Subject: Powered walking frame for a gait laboratory

We fit out a hospital's gait laboratory and need a lower-body powered exoskeleton, worn from shoulders to feet. In one mode it walks a paralysed volunteer. In the other it resists a healthy person's legs for exercise, so it has to control effort closely and feel light when asked for none.

Wearers weigh up to 100 kg. Hip to knee runs from 400 to 460 mm and knee to ankle from 350 to 420 mm; hip spacing varies by 80 mm. All walk in the study's EU 43 shoes. Each hip and knee needs 105 N m at peak, 38 N m sustained and 210 degrees a second. For sitting down, allow 90 degrees of hip flexion and 105 at the knee, plus 20 degrees of hip extension. The hips' sideways and turning motion and the ankles should follow the wearer, yet be holdable rigid for first sessions: 100 N m sideways, 40 N m in turning, and full body weight on the ball of one foot.

It must pass our 760 mm door openings with the wearer standing upright, at every size setting. Ready to walk, it may weigh 33 kg. We expect 120 W on average and want 1.5 hours away from the wall, on a 48 V system that can also run plugged in. The rooms are dry and heated. An overhead hoist guards against falls. The wearer must be able to cut motor power with either hand, even if the computer has hung.

We will take two machines a year and aim at EUR 95,000 each. You are a prototype machine shop, so please plan without moulds or dies, and for one fitter building each machine at the bench.

## Design

**What the wearer asks of each joint**

Four joints need power: both hips and both knees, each at 105 N m peak. The machine pushes the wearer where it holds him. At the thigh strap, 215 mm below the hip, that is 105 / 0.215 = 490 N, so I size the thigh and shin cuffs for 500 N. The thigh cuff's shell reaches higher, where the same torque pushes harder; that is to be tested. The shin pad sits only 85 mm below the knee, where 500 N makes about 42 N m; the rest of a peak has to reach the leg through the foot, which is to be tested. Both hips together straighten the trunk with 210 N m; at 0.56 m above the hip axis that is 375 N, taken as 400 N. A 100 kg wearer on the ball of one foot, with a little margin, is 1,040 N at 130 mm ahead of the ankle, or 135 N m; the machine's own weight is not in it.

The ankles only have to follow or hold. Powering them would add two drives; motor, gear set and output bearing alone weigh 0.67 kg a joint, at the end of the leg. They stay passive.

**A drive that fits through the door**

A motor in line with its gear is the simplest drive. With my parts it comes to about 86 mm across, and it can only grow outward, away from the thigh. I put the motor beside the gear and join them with a belt, which brings the unit to 64 mm. At the widest setting the machine then measures about 690 mm; in line it would be some 734 mm and leave 13 mm a side in the doorway.

The price aim settles the next choice: one actuator for all four joints. The hip's hangs tail down with its output inward, and the knee's is the same unit turned over. They lie on opposite faces of a milled slide: 26 + 12 + 26 = 64 mm again. The slide is an H, so that both motors reach through it. Its slots set the thigh from 388 to 475 mm.

The reduction is 40/36 at the belt times 100 in a flat strain wave gear of size 25, so 111. At 68 % efficiency the frameless motor's 0.5 and 1.4 N m become 38 and 105 N m, and 4,000 rpm becomes 216 degrees a second. The gear is rated at 47 N m, with 110 N m as repeated peak. Air-gap shear at peak is 1.4 / (2π × 0.0215² × 0.018) = 27 kPa, which is high for this size, so the peak is for moments only.

**Feeling the torque**

With a third of the torque lost on the way, motor current is a poor measure of what the wearer feels. I put a flat torsion spring between gear and output and read the angle on both sides of it. At 2,100 N m/rad it twists 105 / 2,100 = 0.05 rad, or 2.9 degrees. One step of the 18-bit gear encoder is then worth 0.05 N m.

Wire-cut maraging steel would suit the spring, but it is dear. I mill it from 42CrMo4, harden it to 50 HRC, then grind and polish it. If an arm breaks, a lug at its foot meets a notch in the rim and still drives the joint.

A crossed roller bearing, 90 x 106 x 8, carries the output. The input shaft sits in a cap of its own, so the wave generator goes in last, from the belt's side. Steel stop blocks with polyurethane buffers end the travel at 30 degrees back and 105 forward at the hip, and at 120 at the knee.

**Joints that follow or hold**

The hip's sideways axis lies behind the pelvis, and its turning axis stands behind the hip. Both are clevises with a 12 mm hardened pin and flanged bushes. The ankle has a 16 mm pin. To hold a joint, the fitter drives in an M12 screw whose plain 8 mm nose enters the far side, in the straight position only. The nose carries 100 / 0.024 = 4.2 kN at the sideways joint and 135 / 0.034 = 4.0 kN at the ankle. Bending governs it, at an estimated 360 MPa.

Rows of holes set the shank from 340 to 430 mm and each hip 25 mm in or out.

**Frame, foot and harness**

Most structure is milled 7075-T6, because it needs no tooling and keeps the legs light. Pockets take ordinary cutters, so their inside corners are rounded; the actuator housing's belt room has 3.5 mm. The back plate is 10 mm thick with 7 mm pockets. Load lifters from the shoulder straps loop through its tip, so the 400 N bypasses the tubes and mesh of the back frame.

For the foot I weigh a carbon laminate against metal. The laminate needs a mould, so sole and upright blade are one milled piece that goes inside the shoe: 7 mm thick under the ankle and about 2 mm at the toes. Its dowel holes are reamed together with the stirrup's, and the two stay a pair.

Sheet parts are laser cut. Pack housing, hand unit and belt guards are printed nylon. Harness and most covers are cut and sewn; the hip covers and the pack's cap are formed over simple formers. Motors, gears, bearings, seals, encoders, belts, battery and buckles are bought.

**Power, cables and the stop**

The battery holds 48 × 5 = 240 Wh, which is 2 hours at 120 W; a socket takes a 54.6 V, 5 A charger, whose 273 W can run the machine plugged in. Each motor's driver lies in its own housing's tail. One 8 mm cable a leg runs from the pack along the hip link and makes a loop over the hip axis, which takes up flexion. A 6 mm cable goes on to the knee's driver, still on the thigh, so no cable crosses the knee.

The hand unit hangs at the foot of the left shoulder strap, because the belt lies in the thigh's sweep. Its stop button opens the coils of two relays in series and drops a latch that supplies the power stages' gates. The computer has no say in that.

**Building and servicing it**

The fitter builds motor cartridge and output group separately. He lowers the output into the housing, adds retainer and stops, brings in the wave generator, and then fits motor, belt, guard, boards and lid. Two actuators go on each slide, followed by hip bracket, shank with foot, cuffs and covers. Each finished leg then hangs from its hip link by one pin. Back plate, pack, back frame and harness follow. The lid gives access to belt and boards, and the pack housing comes off by itself.

**Check against the brief**

- Peak torque: not shown. The sum gives 105 N m with no reserve, and its 68 % is an estimate; to be tested.
- Sustained torque and speed: not shown either, at 38 N m and 216 degrees a second on paper, with next to no reserve; to be tested with the motor hot and the battery low. If any of the three falls short, the motor must be a stronger or faster one.
- Hip and knee travel: met, at 105 forward, 30 back and 120, for 90, 20 and 105 asked.
- Fit: met, at 388 to 475 mm, 340 to 430 mm and 100 mm of hip spacing, for 400 to 460, 350 to 420 and 80 asked. The sole fits EU 43 only.
- Door: met, about 690 mm standing at the widest setting, in a 760 mm opening.
- Mass: my budget is 25.9 kg plus a 1.35 kg battery. Adding up the pieces gives about 29.7 kg, over budget but under 33 kg; to be weighed.
- Running time: met by capacity, 2 hours at 120 W on 48 V; plugged in, the charger covers that average. The draw itself is to be measured.
- Held joints (100, 40 and 135 N m): to be tested, the ankle also with the machine's weight on it.
- Close control of effort: not shown, as 0.05 N m is only the encoder's step. Its errors are to be calibrated out and the torque checked under load.
- Light feel when no effort is asked for: to be tested.
- Stop by either hand: to be tested on the wearer.
- Price: not costed, nor are one fitter's hours for two machines a year; I must work out both before I quote. The shared actuator, the milled spring and the mould-free foot serve it.

There are no brakes, so a power cut leaves only friction in the joints and a paralysed wearer depends on the hoist. Before release the motors must brake the joints whenever their power is cut, by the stop button too, so that he sinks slowly into the hoist. This need is missed: the model doesn't have this braking yet. What has to be worked out is a circuit for each motor that brakes without the computer, the 48 V or the gate supply, since the stop takes the last two away. It must not jolt a moving leg either. When the leg drives the motor, the gear's friction adds to the braking, so the motor may brake with at most 105 / 111 = 0.95 N m if the joint is to stay within its 105 N m. A fixed resistor that keeps to this at 216 degrees a second gives 0.5 N m only at 216 × 0.5 / 0.95 = 114 degrees a second, or faster still with the friction counted, and whether that is slow enough is open. The braking is then to be tested with a 100 kg dummy.

Some weak spots stay open. A full-speed hit on a stop may wind the spring to 132 N m even with the motor off, above the gear's repeated peak. The gear's maker must confirm that it bears this, or the buffers need a longer stroke. The spring sees an estimated 920 MPa at 105 N m, and its 700 MPa endurance figure assumes shot-peening; this shop can only tumble it, so its life must be tested. Even peened, it tires when the torque swings both ways by more than 105 × 700 / 920 = 80 N m, so it must become thicker or be replaced after a set number of such peaks. The back plate's tip may give 37 mm under 400 N; if that lets the trunk lean too far in trials, the plate needs a thicker spine.

design.py (build123d, millimetres) builds the pieces and their assembly, and ends with product, the parts list, where each made piece names the folder of its shop programs. Its other words: bodies: what moves as one, the first standing still; joins: how the copies of a body hold; joints: a tree, each at 0 in the pose drawn; stops: copies that meet at the end of a range; couples: gears, screws, belts and cables; cables: drawn only; order: each copy with the way it comes from, and how far; show: about six seconds of the product at work; yearly: how many are made in a year; spec: the ratings, loads, sizes and flows of such a product; drives: what moves each axis; tools: tool points with their payload; balances: it walks, flies, swims or balances; tolerances: datums, sizes and fits that matter, by piece. Part 1 of 5:

FILE: design.py
"""X1 lower-body exoskeleton: two legs with series elastic hips and knees, chassis, back frame, pack and harness."""
import functools
import math
from bisect import bisect
from collections import namedtuple
from itertools import accumulate

from build123d import *


# ---- Skeleton. Pelvis, thigh, shank and foot each have x outward (left leg), y to the rear and z up.
LEG_X = 256  # middle plane of a leg
THIGH, SHANK, ANKLE_HEIGHT = 430, 385, 90
LINK_Z = 28  # hip links, above the hip axis
ABDUCTION_X, LINK_REAR_Y = 65, 208
ROTATION_X, ROTATION_Y = 212, 96
ABDUCTION, HIP_FLEXION, KNEE_FLEXION = 2, 4, 12
ANKLE_LIFT = KNEE_FLEXION - HIP_FLEXION
ABDUCTION_RANGE, ROTATION_RANGE = (-10, 20), (-15, 15)
HIP_RANGE, KNEE_RANGE, ANKLE_RANGE = (-30, 105), (-1.5, 120), (-30, 20)

# ---- Screws
PITCH = {2.5: 0.45, 3: 0.5, 4: 0.7, 5: 0.8, 6: 1, 8: 1.25, 12: 1.75}
CLEARANCE = {2.5: 2.9, 3: 3.4, 4: 4.5, 5: 5.5, 6: 6.6}
CAP_HEAD = {2.5: (4.5, 2), 3: (5.5, 2.5), 4: (7, 3), 5: (8.5, 4), 6: (10, 5)}  # diameter, key
SMALL_KEY = {3: 2, 4: 2.5, 5: 3, 6: 4}
CLINCH, CLINCH_H = {4: (5.4, 7.9), 5: (6.4, 8.7)}, 2  # shank, body
SUNK_HEAD = 2.24  # diameters
LEAD_IN, TIGHT, SEAT_TIGHT = 0.5, 0.02, 0.01  # chamfer at a fit; interference of dowels, and of bearing seats (N7)

# ---- Actuator: z is the joint's axis, from the belt lid to the link
ACTUATOR_W = 64
DRUM_R, TAIL_L, TAIL_W, TAIL_CORNER, RIM = 60, 212, 106, 10, 3.5
LID_T, BOSS_Z, CEILING_Z, BAY_Z, DECK_Z, DRUM_Z = 2, 16.5, 20, 23.5, 26, 42
LID_SCREWS = [(x, s * y) for x, y in ((-48.5, 28), (0, 56), (120, 49), (TAIL_L - 7, 45)) for s in (1, -1)]
SLIDE_SCREW_X, SLIDE_SCREW_Y = (140, 170), 45
CABLE_HOLE_X, CABLE_HOLE_Y, CABLE_HOLE_D = 72.5, 41.5, 13  # the leads' plugs pass the bare hole
GLAND_X, GLAND_Y, GLAND_LOBE_R, GLAND_THREAD, END_PORT_W = 55, 48, 12, (16, 1.5), 24  # M16 x 1.5 for a cable gland, on either side
PORT_CLIP_Y, PORT_CLIP_DEPTH = 30, 5  # M3 through the end wall for the knee trunk's clip, on either side of the port
INPUT_CAP_D, INPUT_CAP_EAR, INPUT_CAP_ANGLES = 64, (9, 2.5), (45, 135, 225, 315)  # the wave generator passes the deck's bore; width and thickness of an ear
INPUT_BEARING, INPUT_BEARING_Z, BEARING_LIP_D = (12, 21, 5), 17.5, 18.5  # 6801
INPUT_SEAL, INPUT_SEAL_Z = (14, 22, 3), 23
GEAR_RATIO, SPLINE_D, SPLINE_W, SPLINE_PCD, SPLINE_SCREWS, SPLINE_REGISTER = 100, 85, 7, 79, 12, 3  # flat cup set, size 25
CUP_R, CUP_WALL, CUP_BOSS_D, CUP_BOSS_T, CUP_BORE, CUP_PCD, CUP_SCREWS = 31.5, 0.7, 40, 3, 20, 30, 9
GENERATOR_Z, GENERATOR_WEB_Z, GENERATOR_BORE, GENERATOR_PCD, GENERATOR_SCREWS = 26.5, 30, 20, 28, 4
SPLINE_TOP = DECK_Z + SPLINE_W
SPRING_Z, SPRING_T, SPRING_D, SPRING_PCD, SPRING_SCREWS = DECK_Z + 17, 10, 90, 81, 12
SPRING_TOP = SPRING_Z + SPRING_T
SPRING_HUB_D, SPRING_RIM_D, SPRING_ROOT_R, SPRING_ARM_ANGLES = 39, 74, 1.3, (15, 195)
SPRING_ARM = ([(18, 11), (20.8, 5), (24.8, 9), (24.7, 28), (26.5, 48), (30, 68), (31.1, 88), (26.3, 108), (23.4, 128), (23.6, 146), (29.1, 165), (38, 169)],
              [(18, -24), (25.6, -11), (30.2, 8), (28, 28), (28.7, 48), (32.5, 68), (33.6, 88), (30.4, 108), (28.1, 128), (29.6, 146), (33.4, 155), (38, 156)])  # radius and angle along its inner and its outer flank
SPRING_LUG, SPRING_LUG_W, SPRING_LUG_GAP = (25, 35.6), 5, 2.6  # radii of its ends; its play each way
SPRING_NOTCH, SPRING_JAW_R, SPRING_JAW_W = (30, 38.9), 33.5, 17
GRIP_SHIM_T, CLAMP_RING_T = 0.1, 1.5
CUP_TOP = SPRING_Z - GRIP_SHIM_T
CLAMP_RING_Z = CUP_TOP - CUP_BOSS_T - CLAMP_RING_T
ROLLER_BEARING, ROLLER_Z = (90, 106, 8), 33
ROLLER_TOP = ROLLER_Z + ROLLER_BEARING[2]
OUTER_SHIM, INNER_SHIM, SHIM_T, NIP = (100.4, 105.7), (90.2, 95), 0.5, 0.03  # each shim is lapped to suit its ring's width, so that the clamp nips the ring
SHIM_Z = ROLLER_Z - SHIM_T + NIP
RETAINER_TOP, RETAINER_PCD, RETAINER_LIP_D = 47, 113, 100
RETAINER_ANGLES = (30, 120, 150, 180, 210, 240, 330)
OUTPUT_SEAL = (96, 104, 4)
STOP_ANGLE, STOP_HALF, STOP_NOSE_HALF, STOP_SCREW_HALF, DOG_RAMP = 72, 17, 26.5, 8, 12  # degrees
STOP_R, STOP_NOSE_R, STOP_OUTER_R, STOP_H = 52, 55, 63, 8.5
BUFFER_HALF, BUFFER_R, BUFFER_T = 31.5, 55.5, 8  # the dog meets its face at the end of the range, and the block's steel nose 5 degrees later
BUFFER_KEY_R, BUFFER_KEY_DEPTH, BUFFER_KEY_D, BUFFER_NECK_R = 59.5, 2.8, 4.4, 1.1  # where its round head stands, and the blend of its neck
DOG_Z = 49.2
LINK_FACE_Z, CAP_BOSS_D, CAP_TOP, LINK_DISC_R, GUARD_T = 56, 56, 62.5, 50, 3
LINK_T = ACTUATOR_W - LINK_FACE_Z
CAP_ANGLES = (0, 90, 180, 270)
LINK_ANGLES = [a for a in range(0, 360, 360 // SPRING_SCREWS) if a not in CAP_ANGLES]
HUB_BEARING, HUB_BEARING_Z, HUB_T = (40, 50, 6), SPRING_TOP + 0.5, 6  # 6708
PILOT_BEARING, PILOT_BEARING_Z = (10, 15, 4), 37  # 6700
PILOT_SHIM, INPUT_END_PLAY = (13, 14.9), 0.05  # the shim is chosen to suit, so that the pilot bearing takes the wave generator's pull into the cup
ROD_D, ROD_MAGNET, SHAFT_END_Z = 6, (4, 2), 7
ENCODER_D, ENCODER_T, ENCODER_SCREW_Y = 26, 4.5, 9
SCALE_RING, SCALE_RING_Z, HEAD_SCREW_ANGLE = (96, 100, 5), 50, 8
BELT_PITCH, BELT_TEETH, BELT_W, MOTOR_TEETH, INPUT_TEETH, MOTOR_X = 3, 106, 9, 36, 40, 102  # HTD 3M
PULLEY_Z, PULLEY_W, PULLEY_FLANGE, PULLEY_HUB_Z, SHAFT_FLAT = 4.5, 11.5, 0.9, 9.1, 5
BELT_Z = PULLEY_Z + PULLEY_W / 2
CIRCLIP = (11.5, 15, 1)  # DIN 471, 12 x 1
BELT_GUARD_R, BELT_GUARD_WALL, BELT_GUARD_LUG, BELT_GUARD_LUG_D, BELT_GUARD_LUG_Z = (22, 20), 1.5, (58, 26.5), 8, 13.5  # inside, round the input and the motor pulley
LEAD_GROOVE, LEAD_GROOVE_W, LEAD_GROOVE_DEPTH = (14, 132), 8, 1  # in the lid, for the gear encoder's flat lead
MOTOR_D, MOTOR_SCREW, MOTOR_TOP, MOTOR_CAP_T, MOTOR_PILOT_T, NOSE_D = 64, 26, 57, 3, 2, 26
MOTOR_LUG_D, MOTOR_LUG_BLEND, MOTOR_LEAD_WAY = 9, 5.5, (-14, -2)  # a lug at each screw; the sides of the leads' notch
TENSION, END_FLOAT = (-3, 1), 0.3  # the motor's travel in its slots; axial room at the bearings that don't locate
STATOR_D, STATOR_BORE, STACK, STACK_Z, WINDING, ROTOR_BORE, AIR_GAP = 60, 43, 18, 33.5, 4.5, 33, 0.6
WINDING_ROOM_D, ROTOR_POCKET, ROTOR_POCKET_Z = STATOR_D - 2, (12.4, 29), STACK_Z + 1  # the shaft is hollow under the rotor, between these two diameters
TAIL_BEARING, MOTOR_MAGNET = (10, 19, 5), (6, 2.5)  # 6800
BOARD_T, STAGE_X, STAGE_L, STAGE_W, STAGE_Z, LOGIC_L, STANDOFF_H = 1.6, 177, 60, 72, 21, 34, 8
BOARD_HOLES = [(x, y) for x in (-13, 13) for y in (-32, 32)]
BUS_SOCKET_Y = (-22, -11)  # on the logic card: bus in, bus on

# ---- Thigh
SLIDE_ENDS, SLIDE_T, SLIDE_BAR, SLIDE_GAP, SLIDE_SLOT, SLIDE_WINDOW = (-98, 113), 12, (-45, 52), 74, (8, 75), (-20, 27, -30, 30)  # slot: from the end, length
CUFF_X, CUFF_R, LAYER_T, SHELL_T, WEB_T = -142, 88, 5, 3, 2
PAD_T = 2 * LAYER_T  # a face and a lining of spacer fabric, sewn together
CUFF_BRACKET_Z, CUFF_BRACKET_H, CUFF_POST_W, CUFF_FOOT_T, CUFF_FOOT_SCREW, CUFF_SHELL_SCREW = -175, 24, 44, 8, 14, 7
CUFF_RIB_T, CUFF_RIB_END, CUFF_RIB_SCREWS = 8, 74, (36, 68)  # behind the thigh; degrees
THIGH_WEB, THIGH_WEB_Z, THIGH_BUCKLE, STRAP_FLAP_T, STRAP_WASHER = 38, -215, 308, 3, (4.3, 12, 1)  # the strap goes round the outside of the shell; its buckle's angle

# ---- Shank and foot
CHEEK_X = ACTUATOR_W / 2 - LINK_T
CHEEK_END, BODY_TOP, BODY_END, BODY_FRONT, BODY_HALF, BODY_INNER_X, CHANNEL_TOP = -140, -64, -258, -48, 28, 2, -98
CHEEK_SCREWS, ARM_SCREWS = [(2, -82), (-33, -126), (12, -126)], [(-36, -73), (-36, -97)]
TUBE_X, TUBE_W, TUBE_D, TUBE_WALL, TUBE_CORNER, TUBE_TOP = 2, 25, 40, 3, 6, -150
TUBE_STEP, TUBE_HOLES, TUBE_SCREW_Z = 15, 9, (-205, -235)
FITTING_W, FITTING_R, FITTING_H, FITTING_EDGE, PLUG_H, PLUG_SCREW_Z = 32, 27, 48, 8, 32, (57, 72)
FITTING_X = TUBE_X - FITTING_W / 2
ANKLE_STOP_R, ANKLE_LOCK_R = 20, 34
STIRRUP_T, STIRRUP_R, STIRRUP_LOBE_R, STIRRUP_X, PIN_PILOT = 14, 28, 10, FITTING_X - 1.2, 10
STIRRUP_END, BLADE_HALF, BLADE_TOP, BLADE_T, BLADE_ROOT_R = -40, 31, -10, 5, 4  # the foot plate's blade goes down inside the shoe
BLADE_RUN_OUT, BLADE_HEEL_R = [(-100, 0, 100), (-48, 12, 40)], 10  # it runs out forward as a low rib: y, height over the sole, corner
BLADE_SCREWS, BLADE_DOWELS, BLADE_DOWEL = [(0, -19), (-12, -32), (12, -32)], [(-23, -19), (23, -19)], (6, 16)  # y, z
FOOT_X, SOLE_T, SOLE_SLOPE, INSOLE_T = -72, 7, 1.4, 3  # the foot's centre line; the sole's thickness under the ankle, and its taper to the toes in degrees
HEEL_PAD, HEEL_PAD_Z = (56, 36), -58
INSOLE = [(-1, 66), (24, 56), (32, 20), (32, -40), (45, -115), (37, -172), (4, -204), (-30, -188), (-46, -125), (-34, -50), (-35, 20), (-26, 56)]  # shoe size 43
SHIN_Z, SHIN_X, SHIN_Y, SHIN_R = -85, -108, -9, 60
CALF_WEB, CALF_BUCKLE, CALF_TAB_L, CALF_STRAP_L = 25, 176, 72, 226
ARM_H, ARM_FOOT_T, ARM_INNER_T, ARM_REAR_Y, ARM_THROAT_Y, ARM_FRONT_Y, ARM_WAIST_L, ARM_T, ARM_END_X, TONGUE_T = 54, 6, 10, -25, -72, -84, 30, 22, -40, 14
ARM_ROOM = 0.2  # between the shank and the arm's inner leg, until the screws draw it shut
TONGUE_SCREWS = [(-19, 0), (-33, 9), (-33, -9)]
ARM_SEAM_Y, ARM_SEAM_Z, ARM_SEAM = (-58, -47), 17, (1.1, 0.3)  # the outline of its knuckle, which is solid here: width and depth
YOKE = [(-8, 10, 3.5), (-22, 10, 14), (-44, 27, 26), (-76, 33, 45), (-108, 17, 20), (-148, 17, 8)]  # x, half height, corner
YOKE_WINDOW_X, YOKE_WINDOW, YOKE_END_ANGLE, YOKE_SCREW_Z = -73, (54, 44), -130, 9

# ---- Passive joints: a steel pin, two flanged bushes, stops, and a lock screw in the knuckle. Driven in to its seat, its plain nose stands in a reamed hole of the far cheek
Pin = namedtuple("Pin", "d length head thread thread_l bush flange")
HIP_PIN, ANKLE_PIN = Pin(12, 55.5, 18, 5, 14, 14, 20), Pin(16, 30.2 + PIN_PILOT, 22, 6, 15, 18, 24)
PIN_HEAD_H, PIN_PLAY, BUSH_L, FLANGE_T = 3, 0.03, 12, 1
CHEEK_T, CLEVIS_GAP, KNUCKLE_W = 12, 38, 35.8
STOP_PIN_D, STOP_PIN_L, STOP_SLOT_W, STOP_SLOT_DEPTH = 8, 20, 8.4, 7.5
LOCK_THREAD, LOCK_COLLAR, LOCK_NOSE, LOCK_KEY = (12, 11), (9.8, 6), (7.95, 14.5), 6  # diameter, length
LOCK_HOLE, LOCK_GUIDE, LOCK_KEY_HOLE = 8, 7, 7.5
LINK_W, LINK_H, LINK_EDGE, ELBOW_R, ELBOW_START_X, ELBOW_END_Y = 36, 62, 8, 50, 125, 147
TENON_W, TENON_H, TENON_L, TENON_CORNER = 20, 40, 28, 6
TENON_SCREWS = [(y, z) for y in (8, 21) for z in (-9, 9)]
LINK_PLATE, LINK_PLATE_Y, LINK_PLATE_HOLES = (24, 36, 5), ELBOW_END_Y + 15, [(y, z) for y in (-7, 7) for z in (-13, 13)]  # on the inner side of the joint
ROTATION_KNUCKLE_R, ROTATION_TAIL_R, ROTATION_STOP_R, ROTATION_LOCK_R, FORK_THROAT = 17, 39, 17, 30, 42
ABDUCTION_KNUCKLE_R, ABDUCTION_LOCK_R, NECK_L, WIDTH_TONGUE_L, WIDTH_TONGUE_T = 22, 24, 34, 131, 14
HEEL_W, HEEL_FLAT = 24, (8, 20)  # the abduction block's two stop faces
CLIP_AT, TRUNK_D, KNEE_TRUNK_D, CLIP_T, CLIP_REACH = (ROTATION_X - 3, ELBOW_END_Y + 33), 8, 6, 1.2, 10
LOOP_CLIP_AT, LOOP_CLIP_ANGLE = (SPRING_PCD / 2, 0), 20  # on the hip bracket: y, z, and how steeply the trunk leaves it
WIDTH_STEP, WIDTH_HOLES, WIDTH_SCREW_X, WIDTH_SCREW_Z = 12.5, 7, (137, 162), 10
CHASSIS_W, CHASSIS_H, CHASSIS_CORE = 196, 68, 60
CHASSIS_SCREWS = [(x, z) for x in (-17, 17) for z in (-20, 20)]

# ---- Back
PLATE_Y, PLATE_T, PLATE_POCKET, PLATE_BOSS_D = LINK_REAR_Y - CLEVIS_GAP / 2 - CHEEK_T, 10, 7, 14
PLATE = [(50, -6, 12), (62, 62, 30), (135, 84, 34), (128, 236, 110), (40, 362, 110), (40, 455, 120), (56, 512, 60)]  # half width, z, corner
PLATE_BEND_Z, PLATE_BEND_R, PLATE_BEND, PLATE_TIP, PLATE_TIP_CORNER = 530, 85, 38, 18, 14
EDGE_BREAK = 0.3  # round the back plate, on both faces
PLATE_POCKETS = [[(34, 76, 8), (56, 76, 8), (123, 96, 22), (120, 168, 8), (17, 168, 8)], [(16, 178, 8), (119, 178, 8), (116, 233, 90), (44, 336, 8), (8, 336, 8)], [(10, 346, 8), (31, 346, 8), (31, 374, 8), (10, 374, 8)],
                 [(10, 446, 8), (31, 446, 8), (44, 512, 8), (10, 512, 8)]]  # the spine between them widens toward the chassis, as its moment grows
HUB_Z, HUB_W, HUB_H, HUB_DEPTH, FRAME_CLAMP_T, HUB_STEP, HUB_HOLES = 410, 64, 56, 20, 11, 30, 4
FRAME_D, FRAME_WALL, FRAME_X, FRAME_STRAIGHT, FRAME_BEND_R, FRAME_BEND, FRAME_ARM, FRAME_SWEEP = 14, 2.5, 18, 64, 30, 52, 212, 29
FRAME_DOWEL, FRAME_DOWEL_HOLE = (5, 30), 5.1
FRAME_Y = PLATE_Y - PLATE_T - HUB_DEPTH

PACK_BOTTOM, PACK_TOP, PACK_HALF, PACK_CORNER = 84, 346, (126, 102), (36, 44)
PACK_REAR_Y, PACK_SLOPE, PACK_EDGE, PACK_WALL, PACK_SEAM, TRAY_T, COVER_T = 328, 11, 30, 2.5, 39, 3, 2.5
TRAY_Y = PLATE_Y + TRAY_T
PACK_SCREWS = [(s * x, z) for x, z in ((100, 130), (92, 215)) for s in (1, -1)]
HOUSING_SCREWS = [(s * x, z) for x, z in ((108, 99), (111, 186), (70, 339)) for s in (1, -1)]
KEY_HOLES, KEY_HOLE_D = HOUSING_SCREWS[:4], 7.5  # in the back plate, so that the housing comes off by itself
VENTS, VENT, VENT_FRAME, HOUSING_SEAM = [(246, 146), (216, 284)], (40, 28), 1.5, (215, 0.8, 0.5)  # y, z; length, height; the seam's z, width and depth
BATTERY, BATTERY_Z, BATTERY_SCREWS = (150, 72, 72), 134, [(x, z) for x in (-83, 83) for z in (-22, 22)]
RELAY, RELAY_X, RELAY_Z, RELAY_SCREW = (30, 36, 30), (-58, 0), 194, 20
RESISTOR, RESISTOR_X, RESISTOR_SCREWS = (50, 16, 16), 56, [(-20, -11), (20, 11)]
CARD, CARD_X, CARD_Z, CARD_HOLES = (84, 84), 45, 268, [(x, z) for x in (-37, 37) for z in (-37, 37)]
RADIO, RADIO_Z, RADIO_SCREW = (40, 8, 16), 326, 25
PANEL_Y, SWITCH_X, SOCKET_X, LEAD_X, TRUNK_X, ANTENNA_Y = 268, -4, -38, 34, 72, 214
FAN, FAN_SCREW, EAR_T = (40, 10), 16, 3
HAND_ROWS, HAND_WALL = [(0, 34, 38), (22, 44, 48), (55, 48, 58), (108, 48, 58)], 2.5  # x, width, height
HAND_STOP_X, STOP_COLLAR, HAND_GO, HAND_SCREWS, HAND_SEAM = 72, 7, (95, 11), [(20, 0), (100, -17)], (0.8, 0.5)  # the seam round its nose: width, depth
HAND_TAPE_X, HAND_ALONG = 60, 20  # its patch: from its nose, and along the left side tab
HAND_GLAND, GLAND_H, PLUG_GAP, PLUG_L = (-6.5, 6), 10, 3.5, 36  # y, z; a plug's ring stops so far short of the panel

# ---- Covers: (z, outer face, inner face, front, rear) at the top and at the bottom; corner radii in front and behind
HIP_COVER_R, HIP_COVER_TOP, HIP_COVER_END, HIP_COVER_END_HALF, HIP_COVER_CROWN, HIP_COVER_RIM, HIP_COVER_EDGE = 82, 86, -135, 67, 68, -14, 15
COVER_X = ACTUATOR_W / 2 + 2 * COVER_T
THIGH_COVER = [(-186, COVER_X, -COVER_X, -67, 67), (-THIGH - 10, COVER_X, -COVER_X, -67, 67)], (14, 14)
SHANK_COVER = [(50, 42, -42, -72, 96), (-300, 36, -36, -50, 56)], (22, 14)
THIGH_SEAMS = [[(y, -190), (y, -408)] for y in (-40, 36)]  # y, z
SHANK_SEAMS = [[(-34, -4), (-25, -52), (-24, -118), (-16, -276)], [(-30, -3), (-10, 0), (8, -7), (26, -25), (44, -50), (26, -276)], [(-22, -54), (41, -51)]]
THIGH_FRONT_SEAM, SHANK_FRONT_SEAM = [(-18, -190), (-18, -407)], [(-12, -118), (-12, -284)]  # x, z
SEAM_W, SEAM_DEPTH, HEM = 0.4, 0.2, 6
TAPE, CLOSURE, TAB, HIP_TONGUE_L, SHANK_SLIT_Y = (60, 40), (30, 140), (20, 24), 49, -37
BELT_HALF, BELT_FRONT, BELT_REAR, BELT_CORNER, BELT_TIP_X, BELT_WEB_Z = 178, -130, 140, 115, 38, 66
BELT_POSTS, BELT_POST_L, BELT_POST_HOLE, BELT_BAR = [(s * 36, BELT_WEB_Z) for s in (1, -1)], 15, 11, (90, 44)  # two bars on posts clamp the webbing to the back plate
BELT_WEB, BELT_TAIL_L, LOCK_ALONG, LOCK_SLANT = 38, 104, 76, 45
SHOULDER_X, SHOULDER_Z, SHOULDER_SLOPE, SHOULDER_REAR, SHOULDER_FRONT, CHEST_Z = 95, 614, 20, 102, -108, 476
LIFTER_WEB, LIFTER_AT, LIFTER_SLOTS, LIFTER_SLOT = 25, -43, (-62, -94), (32, 6.5)  # where the load lifters pass the back plate: along the shoulder's slope, and square to it
LIFTER_ROOT, LIFTER_FOOT, LIFTER_BEND_R, LIFTER_TAB_L, LIFTER_SLANT, LIFTER_ANGLES = -140, 22, 4, 80, 23, (20, 15, 30)  # of its lower run, behind the plate, and of its upper run


# ---- Helpers
def polar(r, angle):
    return r * math.cos(math.radians(angle)), r * math.sin(math.radians(angle))


def ring_of(pcd, angles):
    """Points on a bolt circle: so many, evenly spaced, or at the angles given."""
    return [polar(pcd / 2, a) for a in ([360 * k / angles for k in range(angles)] if isinstance(angles, int) else angles)]


def spots(way, level, points):
    """Places on the face that looks along way ("+z", "-x", ...) at that level; points give the other two coordinates."""
    k = "xyz".index(way[1])
    out = [(1 if way[0] == "+" else -1) * (i == k) for i in range(3)]
    return [Plane((*p[:k], level, *p[k:]), x_dir=(k != 0, k == 0, 0), z_dir=out).location for p in points]


def bore(places, d, depth):
    with Locations(*places):
        Cylinder(d / 2, depth, align=(Align.CENTER, Align.CENTER, Align.MAX), mode=Mode.SUBTRACT)


def cone(places, d, depth):
    with Locations(*places):
        Cone(d / 2 - depth, d / 2, depth, align=(Align.CENTER, Align.CENTER, Align.MAX), mode=Mode.SUBTRACT)


def seat(places, d, depth):
    """A fitted bore with its lead-in."""
    bore(places, d, depth)
    cone(places, d + 2 * LEAD_IN, LEAD_IN)


def tap_blind(places, d, depth):
    bore(places, d, depth)
    bore(places, d - PITCH[d], depth + 3 * PITCH[d])


def countersink(places, d, depth):
    bore(places, CLEARANCE[d], depth)
    cone(places, SUNK_HEAD * d, (SUNK_HEAD * d - CLEARANCE[d]) / 2)


def corners(sketch):
    """The vertices at which an outline has a kink."""
    ends = [(e.position_at(t), e.tangent_at(t)) for e in sketch.edges() for t in (0, 1)]
    ways = lambda v: [way for at, way in ends if (at - Vector(v)).length < 1e-4]
    return [v for v in sketch.vertices() if len(ways(v)) == 2 and abs(ways(v)[0].dot(ways(v)[1])) < 0.9999]


def inside_corners(sketch):
    return [v for v in corners(sketch) if sum(sketch.face().is_inside(Vector(v) + polar(0.2, a)) for a in range(1, 360, 6)) > 31]


def outside_corners(sketch):
    inside = [Vector(v) for v in inside_corners(sketch)]
    return [v for v in corners(sketch) if Vector(v) not in inside]


def outline(points):
    """A face through (u, v) or (u, v, corner radius)."""
    with BuildSketch() as shape:
        turn = sum(a[0] * b[1] - a[1] * b[0] for a, b in zip(points, points[1:] + points[:1]))
        Polygon(*[p[:2] for p in (points if turn > 0 else points[::-1])], align=None)
        for u, v, *r in points:
            if r and r[0]:
                fillet(shape.vertices().sort_by_distance((u, v, 0))[0], r[0])
    return shape.sketch


def sector(inner, outer, start, end):
    with BuildSketch() as shape:
        with BuildLine():
            a, b = CenterArc((0, 0), inner, start, end - start), CenterArc((0, 0), outer, start, end - start)
            Line(a @ 0, b @ 0)
            Line(a @ 1, b @ 1)
        make_face()
    return shape.sketch


def arc_slot(points, width):
    """A round-ended slot through three points, each (radius, angle)."""
    with BuildSketch() as shape:
        SlotArc(Edge.make_three_point_arc(*[polar(*p) for p in points]), width)
    return shape.sketch


def seam_plan(seam, width=SEAM_W):
    """A narrow strip along a row of points."""
    points = [Vector(p) for p in seam]
    ways = [(b - a).normalized() for a, b in zip(points, points[1:])]
    pairs = zip(ways[:1] + ways, ways + ways[-1:])
    aside = [(a + b).rotate(Axis.Z, 90) * width / 2 / (1 + a.dot(b)) for a, b in pairs]
    return outline([tuple(p + s * n)[:2] for s in (1, -1) for p, n in zip(points[::s], aside[::s])])


def chamfered(profile):
    """A turned profile, (r, z) or (r, z, chamfer), as plain points."""
    out = []
    for k, (r, z, *size) in enumerate(profile):
        for q in (profile[k - 1], profile[(k + 1) % len(profile)]) if size else ():
            f = size[0] / math.dist((r, z), q[:2])
            out.append((r + (q[0] - r) * f, z + (q[1] - z) * f))
        if not size:
            out.append((r, z))
    return out


def turned(profile):
    revolve(Plane.XZ * outline(chamfered(profile)), Axis.Z)


def lay(shape, plane, start, end, mode=Mode.ADD):
    """Extrudes a sketch along "x" (drawn in y, z), "y" (in x, z) or "z" (in x, y) between two levels."""
    base = {"x": Plane.YZ.offset(start), "y": Plane.XZ.offset(-start), "z": Plane.XY.offset(start)}[plane]
    extrude(base * shape, amount=abs(end - start), dir=[math.copysign(plane == k, end - start) for k in "xyz"], mode=mode)


def disc(d, at=(0, 0)):
    with BuildSketch() as shape:
        with Locations(at):
            Circle(d / 2)
    return shape.sketch


def patch(u0, u1, v0, v1, r=0):
    return outline([(u0, v0, r), (u1, v0, r), (u1, v1, r), (u0, v1, r)])


def edges_at(part, axis, level):
    """The outer edges of the flat faces at that level."""
    return [e for f in part.faces().filter_by(axis).filter_by_position(axis, level - 0.01, level + 0.01) for e in f.outer_wire().edges()]


def other_hand(part, about=Plane.YZ):
    with BuildPart() as piece:
        add(mirror(part, about, mode=Mode.PRIVATE))
    return piece.part


class Band:
    """A strip cut flat and curved about z. It starts at (x, y, heading) and runs through steps: a length, or (radius, angle to the left).
    edges: (per cent of its length, lower z, upper z), or a function of x and y; ends: corner radii; windows: (along, z, length, height, corner).
    On its right-hand face it may be hemmed, and have stitches on its flat stretches: rows of (along, z)."""

    def __init__(self, start, steps, t, edges, ends=(0, 0), windows=(), stitches=()):
        self.start, self.t, self.edges, self.ends, self.windows, self.stitches, self.hemmed = start, t, edges, ends, list(windows), stitches, False
        self.runs = [(s[0] * math.radians(abs(s[1])), s[1]) if isinstance(s, tuple) else (s, 0) for s in steps]
        self.length = sum(run for run, _ in self.runs)

    def pose(self, s):
        x, y, a = self.start[0], self.start[1], math.radians(self.start[2])
        for run, angle in self.runs:
            step, bend = max(min(s, run), 0), math.radians(angle) / run
            b = a + bend * step
            x, y = (x + (math.sin(b) - math.sin(a)) / bend, y - (math.cos(b) - math.cos(a)) / bend) if angle else (x + step * math.cos(a), y + step * math.sin(a))
            a, s = b, s - run
        return x, y, a

    def span(self, s):
        if callable(self.edges):
            low, high = self.edges(*self.pose(s)[:2])
        else:
            rows, at = self.edges, 100 * s / self.length
            k = min(bisect([r[0] for r in rows], at), len(rows) - 1) - 1
            h, t = rows[k + 1][0] - rows[k][0], (at - rows[k][0]) / (rows[k + 1][0] - rows[k][0])
            found = []
            for i in (1, 2):
                rates = [(b[i] - a[i]) / (b[0] - a[0]) for a, b in zip(rows, rows[1:])]
                slopes = [rates[0], *(2 * p * q / (p + q) if p * q > 0 else 0 for p, q in zip(rates, rates[1:])), rates[-1]]
                found.append((1 + 2 * t) * (1 - t) ** 2 * rows[k][i] + t * (1 - t) ** 2 * h * slopes[k] + t * t * (3 - 2 * t) * rows[k + 1][i] + t * t * (t - 1) * h * slopes[k + 1])
            low, high = found
        inset = sum(r - math.sqrt(r * r - (r - e) ** 2) for r, e in zip(self.ends, (s + 0.03 * self.ends[0], self.length - s + 0.03 * self.ends[1])) if r and e < r)
        return low + inset, high - inset

    def rows(self):
        """(along, lower z, upper z) at even steps."""
        fine = [(s := self.length * k / 1200, *self.span(s)) for k in range(1201)]
        run = [0, *accumulate(math.dist(a, b) for a, b in zip(fine, fine[1:]))]
        tight = min([25, *(r for r in self.ends if r), *(r / math.radians(abs(a)) for r, a in self.runs if a)])
        count = math.ceil(run[-1] / max(tight / 3, 3))
        found = [(i := min(bisect(run, g := run[-1] * k / count), 1200) - 1, (g - run[i]) / (run[i + 1] - run[i])) for k in range(count + 1)]
        return [(s := self.length * (i + f) / 1200, *self.span(s)) for i, f in found]

    def hems(self):
        """The rows of stitches along its two edges."""
        rows = [row for row in self.rows() if 0.7 * self.ends[0] < row[0] < self.length - 0.7 * self.ends[1]] * self.hemmed
        inset = lambda s, k: HEM * math.hypot(1, (self.span(s + 3)[k] - self.span(s - 3)[k]) / 6)
        return [[(s, z[k] + way * inset(s, k)) for s, *z in rows] for k, way in ((0, 1), (1, -1)) if rows]

    def face(self, s, z=0):
        """The plane that touches the strip's middle; its normal looks to the right of the heading."""
        x, y, a = self.pose(s)
        return Plane((x, y, z), x_dir=(math.cos(a), math.sin(a), 0), z_dir=(math.sin(a), -math.cos(a), 0))

    def top(self, s):
        """A place on the middle of its right-hand face."""
        return self.face(s, sum(self.span(s)) / 2).offset(self.t / 2).location

    def part(self, start, end, rows=8):
        """The stretch between two lengths along it."""
        steps = []
        for (run, angle), to in zip(self.runs, accumulate(run for run, _ in self.runs)):
            if (kept := min(end, to) - max(start, to - run)) > 1e-6:
                steps.append((run / math.radians(abs(angle)), angle * kept / run) if angle else kept)
        x, y, a = self.pose(start)
        return Band((x, y, math.degrees(a)), steps, self.t, [(100 * k / rows, *self.span(start + (end - start) * k / rows)) for k in range(rows + 1)])

    def plan(self):
        """The strip seen along z."""
        at = lambda s, side: self.face(s).from_local_coords((0, 0, side * self.t / 2))
        with BuildSketch() as shape:
            with BuildLine():
                for (run, angle), end in zip(self.runs, accumulate(run for run, _ in self.runs)):
                    for points in ([at(end - k * run, side) for k in (1, 0.5, 0)] for side in (1, -1)):
                        ThreePointArc(*points) if angle else Line(*points[::2])
                for s in (0, self.length):
                    Line(at(s, 1), at(s, -1))
            make_face()
        return shape.sketch

    def ruled(self, rows, left, right):
        rails = [Edge.make_spline([self.face(row[0]).from_local_coords((0, row[k], side)) for row in rows], parameters=range(len(rows))) for k, side in ((1, left), (2, left), (2, right), (1, right))]
        sides = [Face.make_surface_from_curves(a, b) for a, b in zip(rails, rails[1:] + rails[:1])]
        return Solid(Shell(sides + [Face(Wire.make_polygon([rail @ end for rail in rails])) for end in (0, 1)]))

    def make(self):
        rows = self.rows()
        with BuildPart() as strip:
            if all(math.dist(row[1:], rows[0][1:]) < 1e-6 for row in rows):
                lay(self.plan(), "z", *rows[0][1:])
            else:
                add(self.ruled(rows, -self.t / 2, self.t / 2))
            for hem in self.hems():
                add(self.ruled([(s, z - SEAM_W / 2, z + SEAM_W / 2) for s, z in hem], self.t / 2 - SEAM_DEPTH, self.t), mode=Mode.SUBTRACT)
            for row in self.stitches:
                extrude(self.face(row[0][0]).offset(self.t / 2) * (Pos(-row[0][0], 0) * seam_plan(row)), amount=-SEAM_DEPTH, mode=Mode.SUBTRACT)
            for s, z, length, height, r in self.windows:
                shape = disc(length) if length == height == 2 * r else patch(-length / 2, length / 2, -height / 2, height / 2, r)
                extrude(self.face(s, z) * shape, amount=self.t, both=True, mode=Mode.SUBTRACT)
        return strip.part


def round_band(centre, r, start, end, t, edges, ends=(0, 0), windows=()):
    """A band on a circle, anticlockwise; windows are placed by their angle."""
    x, y = polar(r, start)
    parts = math.ceil((end - start) / 120)
    return Band((centre[0] + x, centre[1] + y, start + 90), [(r, (end - start) / parts)] * parts, t, edges, ends, [(r * math.radians(w[0] - start), *w[1:]) for w in windows])


def buckle_length(web):
    return 1.95 * web


def buckled_band(centre, r, angle, out, web, edges, windows=()):
    """Webbing round a circle, anticlockwise from one bar of its buckle to the other. The buckle stands at that angle, so far out; windows are placed by their angle."""
    bar, end, bend = buckle_length(web) / 3 + 0.3, buckle_length(web) / 2 + 2, web / 4
    corner = math.hypot(end, out - bend)
    turn = math.degrees(math.atan2(end, out - bend) + math.acos((r - bend) / corner))
    lead = [end - bar, (bend, turn), math.sqrt(corner ** 2 - (r - bend) ** 2)]
    along = lambda a: lead[0] + bend * math.radians(turn) + lead[2] + r * math.radians((a - angle - turn) % 360)
    start = Vector(centre) + Vector(out, bar).rotate(Axis.Z, angle)
    return Band((start.X, start.Y, angle + 90), [*lead, *[(r, (360 - 2 * turn) / 3)] * 3, *lead[::-1]], WEB_T, edges, windows=[(along(w[0]), *w[1:]) for w in windows])


# ---- Standard parts
def make_cap_screw(d, length):
    with BuildPart() as screw:
        turned([(0, -length), (d / 2, -length, 0.12 * d), (d / 2, 0), (CAP_HEAD[d][0] / 2, 0), (CAP_HEAD[d][0] / 2, d, 0.1 * d), (0, d)])
        lay(hexagon(CAP_HEAD[d][1]), "z", 0.45 * d, d, Mode.SUBTRACT)
    return screw.part


def make_sunk_screw(d, length):
    with BuildPart() as screw:
        turned([(0, -length), (d / 2, -length, 0.1 * d), (d / 2, (1 - SUNK_HEAD) * d / 2), (SUNK_HEAD * d / 2, 0), (0, 0)])
        lay(hexagon(SMALL_KEY[d]), "z", -0.44 * d, 0, Mode.SUBTRACT)
    return screw.part


def make_button_screw(d, length):
    with BuildPart() as screw:
        turned([(0, -length), (d / 2, -length, 0.12 * d), (d / 2, 0), (0.95 * d, 0), (0.95 * d, 0.08 * d), (0.86 * d, 0.22 * d), (0.65 * d, 0.42 * d), (0.39 * d, 0.55 * d), (0, 0.55 * d)])
        lay(hexagon(SMALL_KEY[d]), "z", 0.2 * d, d, Mode.SUBTRACT)
    return screw.part


def make_tapping_screw(d, length):
    with BuildPart() as screw:
        turned([(0, -length), (d / 2, -length, 0.3 * d), (d / 2, 0), (0.95 * d, 0), (0.95 * d, 0.75 * d, 0.3 * d), (0, 0.75 * d)])
    return screw.part


def hexagon(flats):
    return outline(ring_of(flats / math.cos(math.pi / 6), 6))


def make_ring(inner, outer, width):
    """Washers, seals, magnets and one-piece bearings."""
    with BuildPart() as ring:
        turned([(inner / 2, 0), (outer / 2, 0), (outer / 2, width), (inner / 2, width)])
    return ring.part


def make_dowel(d, length):
    with BuildPart() as pin:
        turned([(0, 0), (d / 2, 0, 0.1 * d), (d / 2, length, 0.1 * d), (0, length)])
    return pin.part


def make_pull_dowel(d, length):
    """Its upper end takes a puller."""
    with BuildPart() as pin:
        add(make_dowel(d, length))
        bore(spots("+z", length, CENTRE), d / 2, d)
    return pin.part


def make_inner_ring(d, outer, width, share=0.32):
    return make_ring(d, d + share * (outer - d), width)


def make_outer_ring(d, outer, width, share=0.32):
    with BuildPart() as ring:
        r = (d + share * (outer - d)) / 2 + 0.2
        turned([(r, 0), (outer / 2, 0, 0.3), (outer / 2, width, 0.3), (r, width)])
    return ring.part


def make_lip_seal(d, outer, width):
    with BuildPart() as seal:
        turned([(d / 2, width / 3), (d / 2 + 1, 0), (d / 2 + 1.5, width - 1), (outer / 2 - 1, width - 1), (outer / 2 - 1, 0), (outer / 2, 0), (outer / 2, width), (d / 2 + 0.6, width)])
    return seal.part


def make_bush(pin):
    with BuildPart() as bush:
        turned([(pin.d / 2, FLANGE_T - BUSH_L), (pin.bush / 2, FLANGE_T - BUSH_L, 0.3), (pin.bush / 2, 0), (pin.flange / 2, 0), (pin.flange / 2, FLANGE_T), (pin.d / 2, FLANGE_T)])
    return bush.part


def make_cable_clip(d, screw):
    half = screw + 1
    with BuildPart() as clip:
        lay(disc(d + 2 * CLIP_T, (-CLIP_REACH, d / 2 + CLIP_T)), "y", -half, half)
        lay(patch(-CLIP_REACH, half, -half, half), "z", 0, 2 * CLIP_T)
        lay(disc(d, (-CLIP_REACH, d / 2 + CLIP_T)), "y", -half, half, Mode.SUBTRACT)
        bore(spots("+z", 2 * CLIP_T, [(0, 0)]), CLEARANCE[screw], 2 * CLIP_T)
    return clip.part


def make_nut(d, flats, height):
    with BuildPart() as nut:
        lay(hexagon(flats), "z", 0, height)
        bore(spots("+z", height, [(0, 0)]), d, height)
    return nut.part


def make_standoff(d, flats, height):
    with BuildPart() as post:
        lay(hexagon(flats), "z", 0, height)
        lay(disc(d), "z", -d - 2, 0)
        bore(spots("+z", height, [(0, 0)]), d, 2 * d)
    return post.part


def make_insert():
    with BuildPart() as insert:
        turned([(1.5, -6), (2, -6), (2, 0), (1.5, 0)])
    return insert.part


def make_clinch_nut(d):
    shank, body = CLINCH[d]
    with BuildPart() as nut:
        turned([(d / 2, -0.9), (shank / 2, -0.9), (shank / 2, 0), (body / 2, 0), (body / 2, CLINCH_H), (d / 2, CLINCH_H)])
    return nut.part


# ---- Actuator
CENTRE = [(0, 0)]
MOTOR_SCREWS = [(x, y) for x in (-MOTOR_SCREW, MOTOR_SCREW) for y in (-MOTOR_SCREW, MOTOR_SCREW)]
SLIDE_SCREWS = [(x, s * SLIDE_SCREW_Y) for x in SLIDE_SCREW_X for s in (1, -1)]
STAGE_SCREWS = [(STAGE_X + x, y) for x, y in BOARD_HOLES]
STOP_SCREWS = ring_of(RETAINER_PCD, [s * (STOP_ANGLE + k * STOP_SCREW_HALF) for s in (1, -1) for k in (1, -1)])
STOP_DOWELS = ring_of(RETAINER_PCD, (STOP_ANGLE, -STOP_ANGLE))
HEAD_SCREWS = ring_of(RETAINER_PCD, (HEAD_SCREW_ANGLE, -HEAD_SCREW_ANGLE))
CABLE_HOLES = [(CABLE_HOLE_X, s * CABLE_HOLE_Y) for s in (1, -1)]

GLANDS = [(GLAND_X, s * GLAND_Y) for s in (1, -1)]
PORT_CLIP_SCREWS = spots("+x", TAIL_L, [(s * PORT_CLIP_Y, (CEILING_Z + BAY_Z) / 2) for s in (-1, 1)])
BELT_GUARD_SCREWS = [(BELT_GUARD_LUG[0], s * BELT_GUARD_LUG[1]) for s in (1, -1)]
ENCODER_SCREWS = [(0, ENCODER_SCREW_Y), (0, -ENCODER_SCREW_Y)]
INPUT_CAP_SCREWS, INPUT_CAP_EAR_Z = ring_of(SPLINE_PCD, INPUT_CAP_ANGLES), CEILING_Z - INPUT_CAP_EAR[1]


def actuator_plan(inset=0):
    with BuildSketch() as plan:
        Circle(DRUM_R - inset)
        add(patch(0, TAIL_L - inset, inset - TAIL_W / 2, TAIL_W / 2 - inset, TAIL_CORNER - inset))
        with Locations(*GLANDS):
            Circle(GLAND_LOBE_R - inset)
        fillet(corners(plan), 9 + inset)
    return plan.sketch


def make_actuator_housing():
    with BuildSketch() as room:  # for the belt and the driver
        add(actuator_plan(RIM))
        with Locations(*LID_SCREWS):
            Circle(4, mode=Mode.SUBTRACT)
        for side in (1, -1):  # rails for the slide's screws
            add(patch(SLIDE_SCREW_X[0] - 7, SLIDE_SCREW_X[1] + 7, side * (SLIDE_SCREW_Y - 7), side * TAIL_W, 5), mode=Mode.SUBTRACT)
            add(patch(LID_SCREWS[-1][0] - 4, TAIL_L + 10, side * (abs(LID_SCREWS[-1][1]) - 4), side * TAIL_W, 3), mode=Mode.SUBTRACT)
        fillet(corners(room), 3.5)
    with BuildPart() as housing:
        lay(actuator_plan(), "z", LID_T, DECK_Z)
        lay(disc(2 * DRUM_R), "z", DECK_Z, DRUM_Z)
        lay(room.sketch, "z", LID_T, CEILING_Z, Mode.SUBTRACT)
        lay(patch(STAGE_X - STAGE_L / 2 - 0.5, STAGE_X + STAGE_L / 2 + 0.5, -STAGE_W / 2 - 1, STAGE_W / 2 + 1, 3.5), "z", CEILING_Z, STAGE_Z, Mode.SUBTRACT)
        with BuildSketch() as bay:  # holds the thermal pad between four lands
            add(patch(STAGE_X - STAGE_L / 2 - 0.5, STAGE_X + STAGE_L / 2 + 0.5, -STAGE_W / 2 - 1, STAGE_W / 2 + 1))
            for x, y in STAGE_SCREWS:
                add(patch(x - 3.5, x + 3.5, *sorted((y - math.copysign(3.5, y), 2 * y)), 3), mode=Mode.SUBTRACT)
            fillet(corners(bay), 3.5)
        lay(bay.sketch, "z", STAGE_Z, BAY_Z, Mode.SUBTRACT)
        bore(spots("+z", DECK_Z, GLANDS), GLAND_THREAD[0], DECK_Z - CEILING_Z)
        lay(patch(TAIL_L - RIM - 1, TAIL_L + 1, -END_PORT_W / 2, END_PORT_W / 2), "z", LID_T, CEILING_Z, Mode.SUBTRACT)
        bore(spots("+z", DECK_Z, CABLE_HOLES), CABLE_HOLE_D, DECK_Z - CEILING_Z)
        seat(spots("+z", DRUM_Z, CENTRE), ROLLER_BEARING[1], DRUM_Z - SHIM_Z)
        bore(spots("+z", ROLLER_Z, CENTRE), RETAINER_LIP_D, ROLLER_Z - DECK_Z - SPLINE_REGISTER)
        seat(spots("+z", DECK_Z + SPLINE_REGISTER, CENTRE), SPLINE_D, SPLINE_REGISTER)
        seat(spots("-z", CEILING_Z, CENTRE), INPUT_CAP_D, DECK_Z - CEILING_Z)
        bore(spots("-z", CEILING_Z, INPUT_CAP_SCREWS + BELT_GUARD_SCREWS), 3, DECK_Z - CEILING_Z)
        bore(spots("+z", DECK_Z, ring_of(SPLINE_PCD, SPLINE_SCREWS)), CLEARANCE[3], DECK_Z - CEILING_Z)
        with BuildSketch() as slots:  # the motor slides to tension the belt
            with Locations((MOTOR_X + sum(TENSION) / 2, 0)):
                SlotCenterToCenter(TENSION[1] - TENSION[0], NOSE_D + 0.1)
                with Locations(*MOTOR_SCREWS):
                    SlotCenterToCenter(TENSION[1] - TENSION[0], CLEARANCE[4])
        lay(slots.sketch, "z", CEILING_Z, DECK_Z, Mode.SUBTRACT)
        tap_blind(spots("+z", DRUM_Z, ring_of(RETAINER_PCD, RETAINER_ANGLES) + STOP_SCREWS), 3, 8)
        tap_blind(spots("+z", DECK_Z, SLIDE_SCREWS), 6, 14.5)
        tap_blind(spots("-z", LID_T, LID_SCREWS), 3, 8)
        bore(spots("-z", STAGE_Z, STAGE_SCREWS), 3, DECK_Z - STAGE_Z)
        bore(PORT_CLIP_SCREWS, 3, PORT_CLIP_DEPTH)
    return housing.part


def make_input_cap():
    """Carries the input shaft, so that the wave generator goes in last, from the belt's side."""
    half, reach = INPUT_CAP_EAR[0] / 2, SPLINE_PCD / 2 + INPUT_CAP_EAR[0] / 2
    with BuildSketch() as ears:
        Circle(NOSE_D / 2 + 1)
        for angle in INPUT_CAP_ANGLES:
            add(Rot(0, 0, angle) * patch(0, reach, -half, half, 3))
        fillet(inside_corners(ears), 4.5)
    with BuildPart() as cap:
        lay(disc(INPUT_CAP_D - 0.01), "z", CEILING_Z, DECK_Z)
        lay(ears.sketch, "z", INPUT_CAP_EAR_Z, CEILING_Z)
        lay(disc(NOSE_D + 2), "z", BOSS_Z, CEILING_Z)
        seat(spots("+z", DECK_Z, CENTRE), INPUT_SEAL[1], DECK_Z - INPUT_SEAL_Z)
        bore(spots("+z", DECK_Z, CENTRE), INPUT_BEARING[1] - SEAT_TIGHT, DECK_Z - INPUT_BEARING_Z)
        bore(spots("+z", DECK_Z, CENTRE), BEARING_LIP_D, DECK_Z)
        bore(spots("-z", INPUT_CAP_EAR_Z, INPUT_CAP_SCREWS), CLEARANCE[3], INPUT_CAP_EAR[1])
    return cap.part


def make_outer_shim():
    return make_ring(*OUTER_SHIM, SHIM_T)


def make_inner_shim():
    return make_ring(*INNER_SHIM, SHIM_T)


def make_belt_lid():
    with BuildPart() as lid:
        lay(actuator_plan(), "z", 0, LID_T)
        lay(patch(*LEAD_GROOVE, -LEAD_GROOVE_W / 2, LEAD_GROOVE_W / 2, 3.5), "z", LID_T - LEAD_GROOVE_DEPTH, LID_T, Mode.SUBTRACT)
        countersink(spots("-z", 0, LID_SCREWS + ENCODER_SCREWS), 3, LID_T)
    return lid.part


def belt_room(grow):
    """Round both pulleys, with the motor at the far end of its slots."""
    (big, small), far = [r + grow for r in BELT_GUARD_R], MOTOR_X + TENSION[1]
    angle = math.degrees(math.acos((big - small) / far))
    with BuildSketch() as room:
        with BuildLine():
            a, b = CenterArc((0, 0), big, angle, 360 - 2 * angle), CenterArc((far, 0), small, -angle, 2 * angle)
            Line(a @ 1, b @ 0)
            Line(b @ 1, a @ 0)
        make_face()
    return room.sketch


def make_belt_guard():
    """A wall that hangs from the housing's ceiling round belt and pulleys. All leads run outside it."""
    x, y = BELT_GUARD_LUG
    with BuildPart() as guard:
        lay(belt_room(BELT_GUARD_WALL), "z", LID_T + 0.2, BOSS_Z)
        lay(patch(x - BELT_GUARD_LUG_D / 2, x + BELT_GUARD_LUG_D / 2, -y, y), "z", BELT_GUARD_LUG_Z, CEILING_Z)
        for point in BELT_GUARD_SCREWS:
            lay(disc(BELT_GUARD_LUG_D, point), "z", BELT_GUARD_LUG_Z, CEILING_Z)
        lay(belt_room(0), "z", LID_T, CEILING_Z, Mode.SUBTRACT)
        bore(spots("+z", CEILING_Z, BELT_GUARD_SCREWS), CLEARANCE[3], CEILING_Z - BELT_GUARD_LUG_Z)
    return guard.part


RETAINER = [(RETAINER_LIP_D / 2, ROLLER_TOP), (ROLLER_BEARING[1] / 2 - 0.02, ROLLER_TOP, 0.3), (ROLLER_BEARING[1] / 2 - 0.02, DRUM_Z), (DRUM_R, DRUM_Z), (DRUM_R, RETAINER_TOP, 0.3),
            (OUTPUT_SEAL[1] / 2, RETAINER_TOP, LEAD_IN), (OUTPUT_SEAL[1] / 2, RETAINER_TOP - OUTPUT_SEAL[2]), (RETAINER_LIP_D / 2, RETAINER_TOP - OUTPUT_SEAL[2])]


def make_bearing_retainer():
    with BuildPart() as ring:
        turned(RETAINER)
        bore(spots("+z", RETAINER_TOP, ring_of(RETAINER_PCD, RETAINER_ANGLES) + STOP_SCREWS), CLEARANCE[3], RETAINER_TOP - DRUM_Z)
        bore(spots("+z", RETAINER_TOP, STOP_DOWELS), 4 - TIGHT, RETAINER_TOP - DRUM_Z)
        bore(spots("+z", RETAINER_TOP, HEAD_SCREWS), 2.5, RETAINER_TOP - DRUM_Z)
    return ring.part


def buffer_key(side):
    """The buffer's key, and the keyhole in an end of the stop block."""
    head, neck = BUFFER_KEY_D / 2, BUFFER_NECK_R
    half = math.sqrt((head + neck) ** 2 - (BUFFER_KEY_DEPTH - neck) ** 2)
    with BuildSketch() as key:
        add(outline([(0, -side * BUFFER_KEY_DEPTH), (half, -side * neck), (half, side), (-half, side), (-half, -side * neck)]))
        add(disc(BUFFER_KEY_D, (0, -side * BUFFER_KEY_DEPTH)))
        with Locations((half, -side * neck), (-half, -side * neck)):
            Circle(neck, mode=Mode.SUBTRACT)
    return Rot(0, 0, side * STOP_HALF) * Pos(BUFFER_KEY_R, 0) * key.sketch


def make_stop_block():
    """Alike at both ends, so that it serves on either side: the end that faces the dog takes the buffer, whose stroke the steel nose beside it ends."""
    with BuildSketch() as plan:
        add(sector(STOP_R, STOP_OUTER_R, -STOP_HALF, STOP_HALF))
        add(sector(STOP_R, STOP_NOSE_R, -STOP_NOSE_HALF, STOP_NOSE_HALF))
        fillet(inside_corners(plan), 1.6)
        for side in (1, -1):
            add(buffer_key(side), mode=Mode.SUBTRACT)
    with BuildPart() as block:
        lay(plan.sketch, "z", 0, STOP_H)
        screws = spots("+z", STOP_H, ring_of(RETAINER_PCD, (-STOP_SCREW_HALF, STOP_SCREW_HALF)))
        bore(screws, CLEARANCE[3], STOP_H)
        bore(screws, 6, 3.5)
        bore(spots("+z", STOP_H, ring_of(RETAINER_PCD, [0])), 4, STOP_H)
    return block.part


def make_stop_buffer():
    """Polyurethane, 55 Shore D. Its 5 degrees take 3.5 J and end at 65 N m, so that a hit at 210 degrees a second, with the motor off, winds the spring to 132 N m at most."""
    with BuildSketch() as plan:
        add(sector(BUFFER_R, STOP_OUTER_R, STOP_HALF, BUFFER_HALF))
        chamfer(plan.vertices().sort_by_distance((*polar(BUFFER_R, STOP_HALF), 0))[0], 1.1)
        add(buffer_key(1))
    with BuildPart() as buffer:
        lay(plan.sketch, "z", -BUFFER_T / 2, BUFFER_T / 2)
    return buffer.part


OUTPUT_RING = [(43.5, ROLLER_Z - 2.5), (INNER_SHIM[1] / 2, ROLLER_Z - 2.5, 0.3), (INNER_SHIM[1] / 2, SHIM_Z), (SPRING_D / 2, SHIM_Z), (SPRING_D / 2, SPRING_Z, LEAD_IN), (36, SPRING_Z, 0.3), (36, SPLINE_TOP + 0.6), (43.5, SPLINE_TOP + 0.6)]


def make_output_ring():
    with BuildPart() as ring:
        turned(OUTPUT_RING)
        bore(spots("+z", SPRING_Z, ring_of(SPRING_PCD, SPRING_SCREWS)), 4, SPRING_Z - SPLINE_TOP)
    return ring.part


HUB_BEARING_TOP = HUB_BEARING_Z + HUB_BEARING[2]
OUTPUT_CAP = [(0, HUB_BEARING_TOP + 1), (23.5, HUB_BEARING_TOP + 1), (23.5, HUB_BEARING_TOP), ((HUB_BEARING[1] - SEAT_TIGHT) / 2, HUB_BEARING_TOP), ((HUB_BEARING[1] - SEAT_TIGHT) / 2, HUB_BEARING_Z, LEAD_IN), (36, HUB_BEARING_Z), (36, SPRING_TOP),
              (SPRING_D / 2 + 0.005, SPRING_TOP), (SPRING_D / 2 + 0.005, ROLLER_TOP, LEAD_IN), (OUTPUT_SEAL[0] / 2, ROLLER_TOP, LEAD_IN), (OUTPUT_SEAL[0] / 2, LINK_FACE_Z, LEAD_IN),
              (CAP_BOSS_D / 2 - 0.02, LINK_FACE_Z), (CAP_BOSS_D / 2 - 0.02, CAP_TOP, LEAD_IN), (0, CAP_TOP)]


def make_output_cap():
    with BuildPart() as cap:
        turned(OUTPUT_CAP)
        countersink(spots("+z", LINK_FACE_Z, ring_of(SPRING_PCD, CAP_ANGLES)), 4, LINK_FACE_Z - SPRING_TOP)
        bore(spots("+z", LINK_FACE_Z, ring_of(SPRING_PCD, LINK_ANGLES)), CLEARANCE[4], LINK_FACE_Z - SPRING_TOP)
    return cap.part


def make_torsion_spring(stock=0.0):
    """Two opposite arms between two bolt rings, each thickest where it bends most; they put no side force on the gear.
    2,100 N m a radian. At 105 N m: 2.9 degrees, and 920 MPa at the worst place; 330 MPa at the rated 38 N m. Polished and shot-peened, its flanks last at 700 MPa reversed.
    The lug at the foot of each arm meets its notch in the rim at 4.3 degrees and 160 N m, short of the yield point, and drives the joint if an arm breaks. stock is left for grinding."""
    with BuildSketch() as arm:
        with BuildLine():
            inner, outer = [Spline([polar(*p) for p in flank]) for flank in SPRING_ARM]
            Line(inner @ 0, outer @ 0)
            Line(inner @ 1, outer @ 1)
        make_face()
    jaws = patch(0, SPRING_D / 2, -SPRING_JAW_W / 2, SPRING_JAW_W / 2) - disc(2 * SPRING_JAW_R)
    notch = patch(*SPRING_NOTCH, -SPRING_LUG_W / 2 - SPRING_LUG_GAP, SPRING_LUG_W / 2 + SPRING_LUG_GAP)
    lug = patch(*SPRING_LUG, -SPRING_LUG_W / 2, SPRING_LUG_W / 2)
    with BuildSketch() as slots:
        Circle(SPRING_RIM_D / 2)
        Circle(SPRING_HUB_D / 2, mode=Mode.SUBTRACT)
        for shape, mode in ((arm.sketch, Mode.SUBTRACT), (jaws, Mode.SUBTRACT), (notch, Mode.ADD), (lug, Mode.SUBTRACT)):
            with PolarLocations(0, 2):
                add(shape, mode=mode)
    with BuildSketch() as slot:
        add(slots.faces()[0])
        fillet(outside_corners(slot), SPRING_ROOT_R)
    with BuildPart() as spring:
        lay(disc(SPRING_D + 2 * stock), "z", -stock, SPRING_T + stock)
        for angle in SPRING_ARM_ANGLES:
            lay(Rot(0, 0, angle) * slot.sketch, "z", -stock, SPRING_T + stock, Mode.SUBTRACT)
        bore(spots("+z", SPRING_T + stock, CENTRE), CUP_BORE - 2 * stock, SPRING_T + 2 * stock)
        bore(spots("+z", SPRING_T + stock, ring_of(CUP_PCD, CUP_SCREWS)), CLEARANCE[5], SPRING_T + 2 * stock)
        bore(spots("+z", SPRING_T + stock, ring_of(SPRING_PCD, SPRING_SCREWS)), CLEARANCE[4], SPRING_T + 2 * stock)
    return spring.part


PILOT_TOP = PILOT_BEARING_Z + PILOT_BEARING[2]
PILOT_SEAT_R = PILOT_BEARING[1] / 2 + 0.005  # the pilot bearing slides in
GEAR_HUB = [(PILOT_SEAT_R, PILOT_BEARING_Z, LEAD_IN), (CUP_BORE / 2 - 0.005, PILOT_BEARING_Z, LEAD_IN), (CUP_BORE / 2 - 0.005, SPRING_TOP), (HUB_BEARING[0] / 2, SPRING_TOP, 0.3), (HUB_BEARING[0] / 2, SPRING_TOP + HUB_T, LEAD_IN),
            (ROD_D / 2 + 0.025, SPRING_TOP + HUB_T), (ROD_D / 2 + 0.025, PILOT_TOP + 2), (6.6, PILOT_TOP + 2), (6.6, PILOT_TOP + END_FLOAT), (PILOT_SEAT_R, PILOT_TOP + END_FLOAT)]


def make_gear_hub():
    with BuildPart() as hub:
        turned(GEAR_HUB)
        bore(spots("+z", SPRING_TOP + HUB_T, ring_of(CUP_PCD, CUP_SCREWS)), 5, HUB_T)
    return hub.part


def make_cup_ring(t):
    with BuildPart() as ring:
        lay(disc(CUP_BOSS_D), "z", 0, t)
        bore(spots("+z", t, CENTRE), CUP_BORE + 0.5, t)
        bore(spots("+z", t, ring_of(CUP_PCD, CUP_SCREWS)), CLEARANCE[5], t)
    return ring.part


def make_clamp_ring():
    return make_cup_ring(CLAMP_RING_T)


ENCODER_ROD = [(0, SHAFT_END_Z + ROD_MAGNET[1]), (ROD_MAGNET[0] / 2 + 0.025, SHAFT_END_Z + ROD_MAGNET[1]), (ROD_MAGNET[0] / 2 + 0.025, SHAFT_END_Z), (ROD_D / 2, SHAFT_END_Z, 0.3),
               (ROD_D / 2, SPRING_TOP + HUB_T, 0.3), (0, SPRING_TOP + HUB_T)]


def make_encoder_rod():
    """Brings the gear's output angle back through the hollow input shaft."""
    with BuildPart() as rod:
        turned(ENCODER_ROD)
    return rod.part
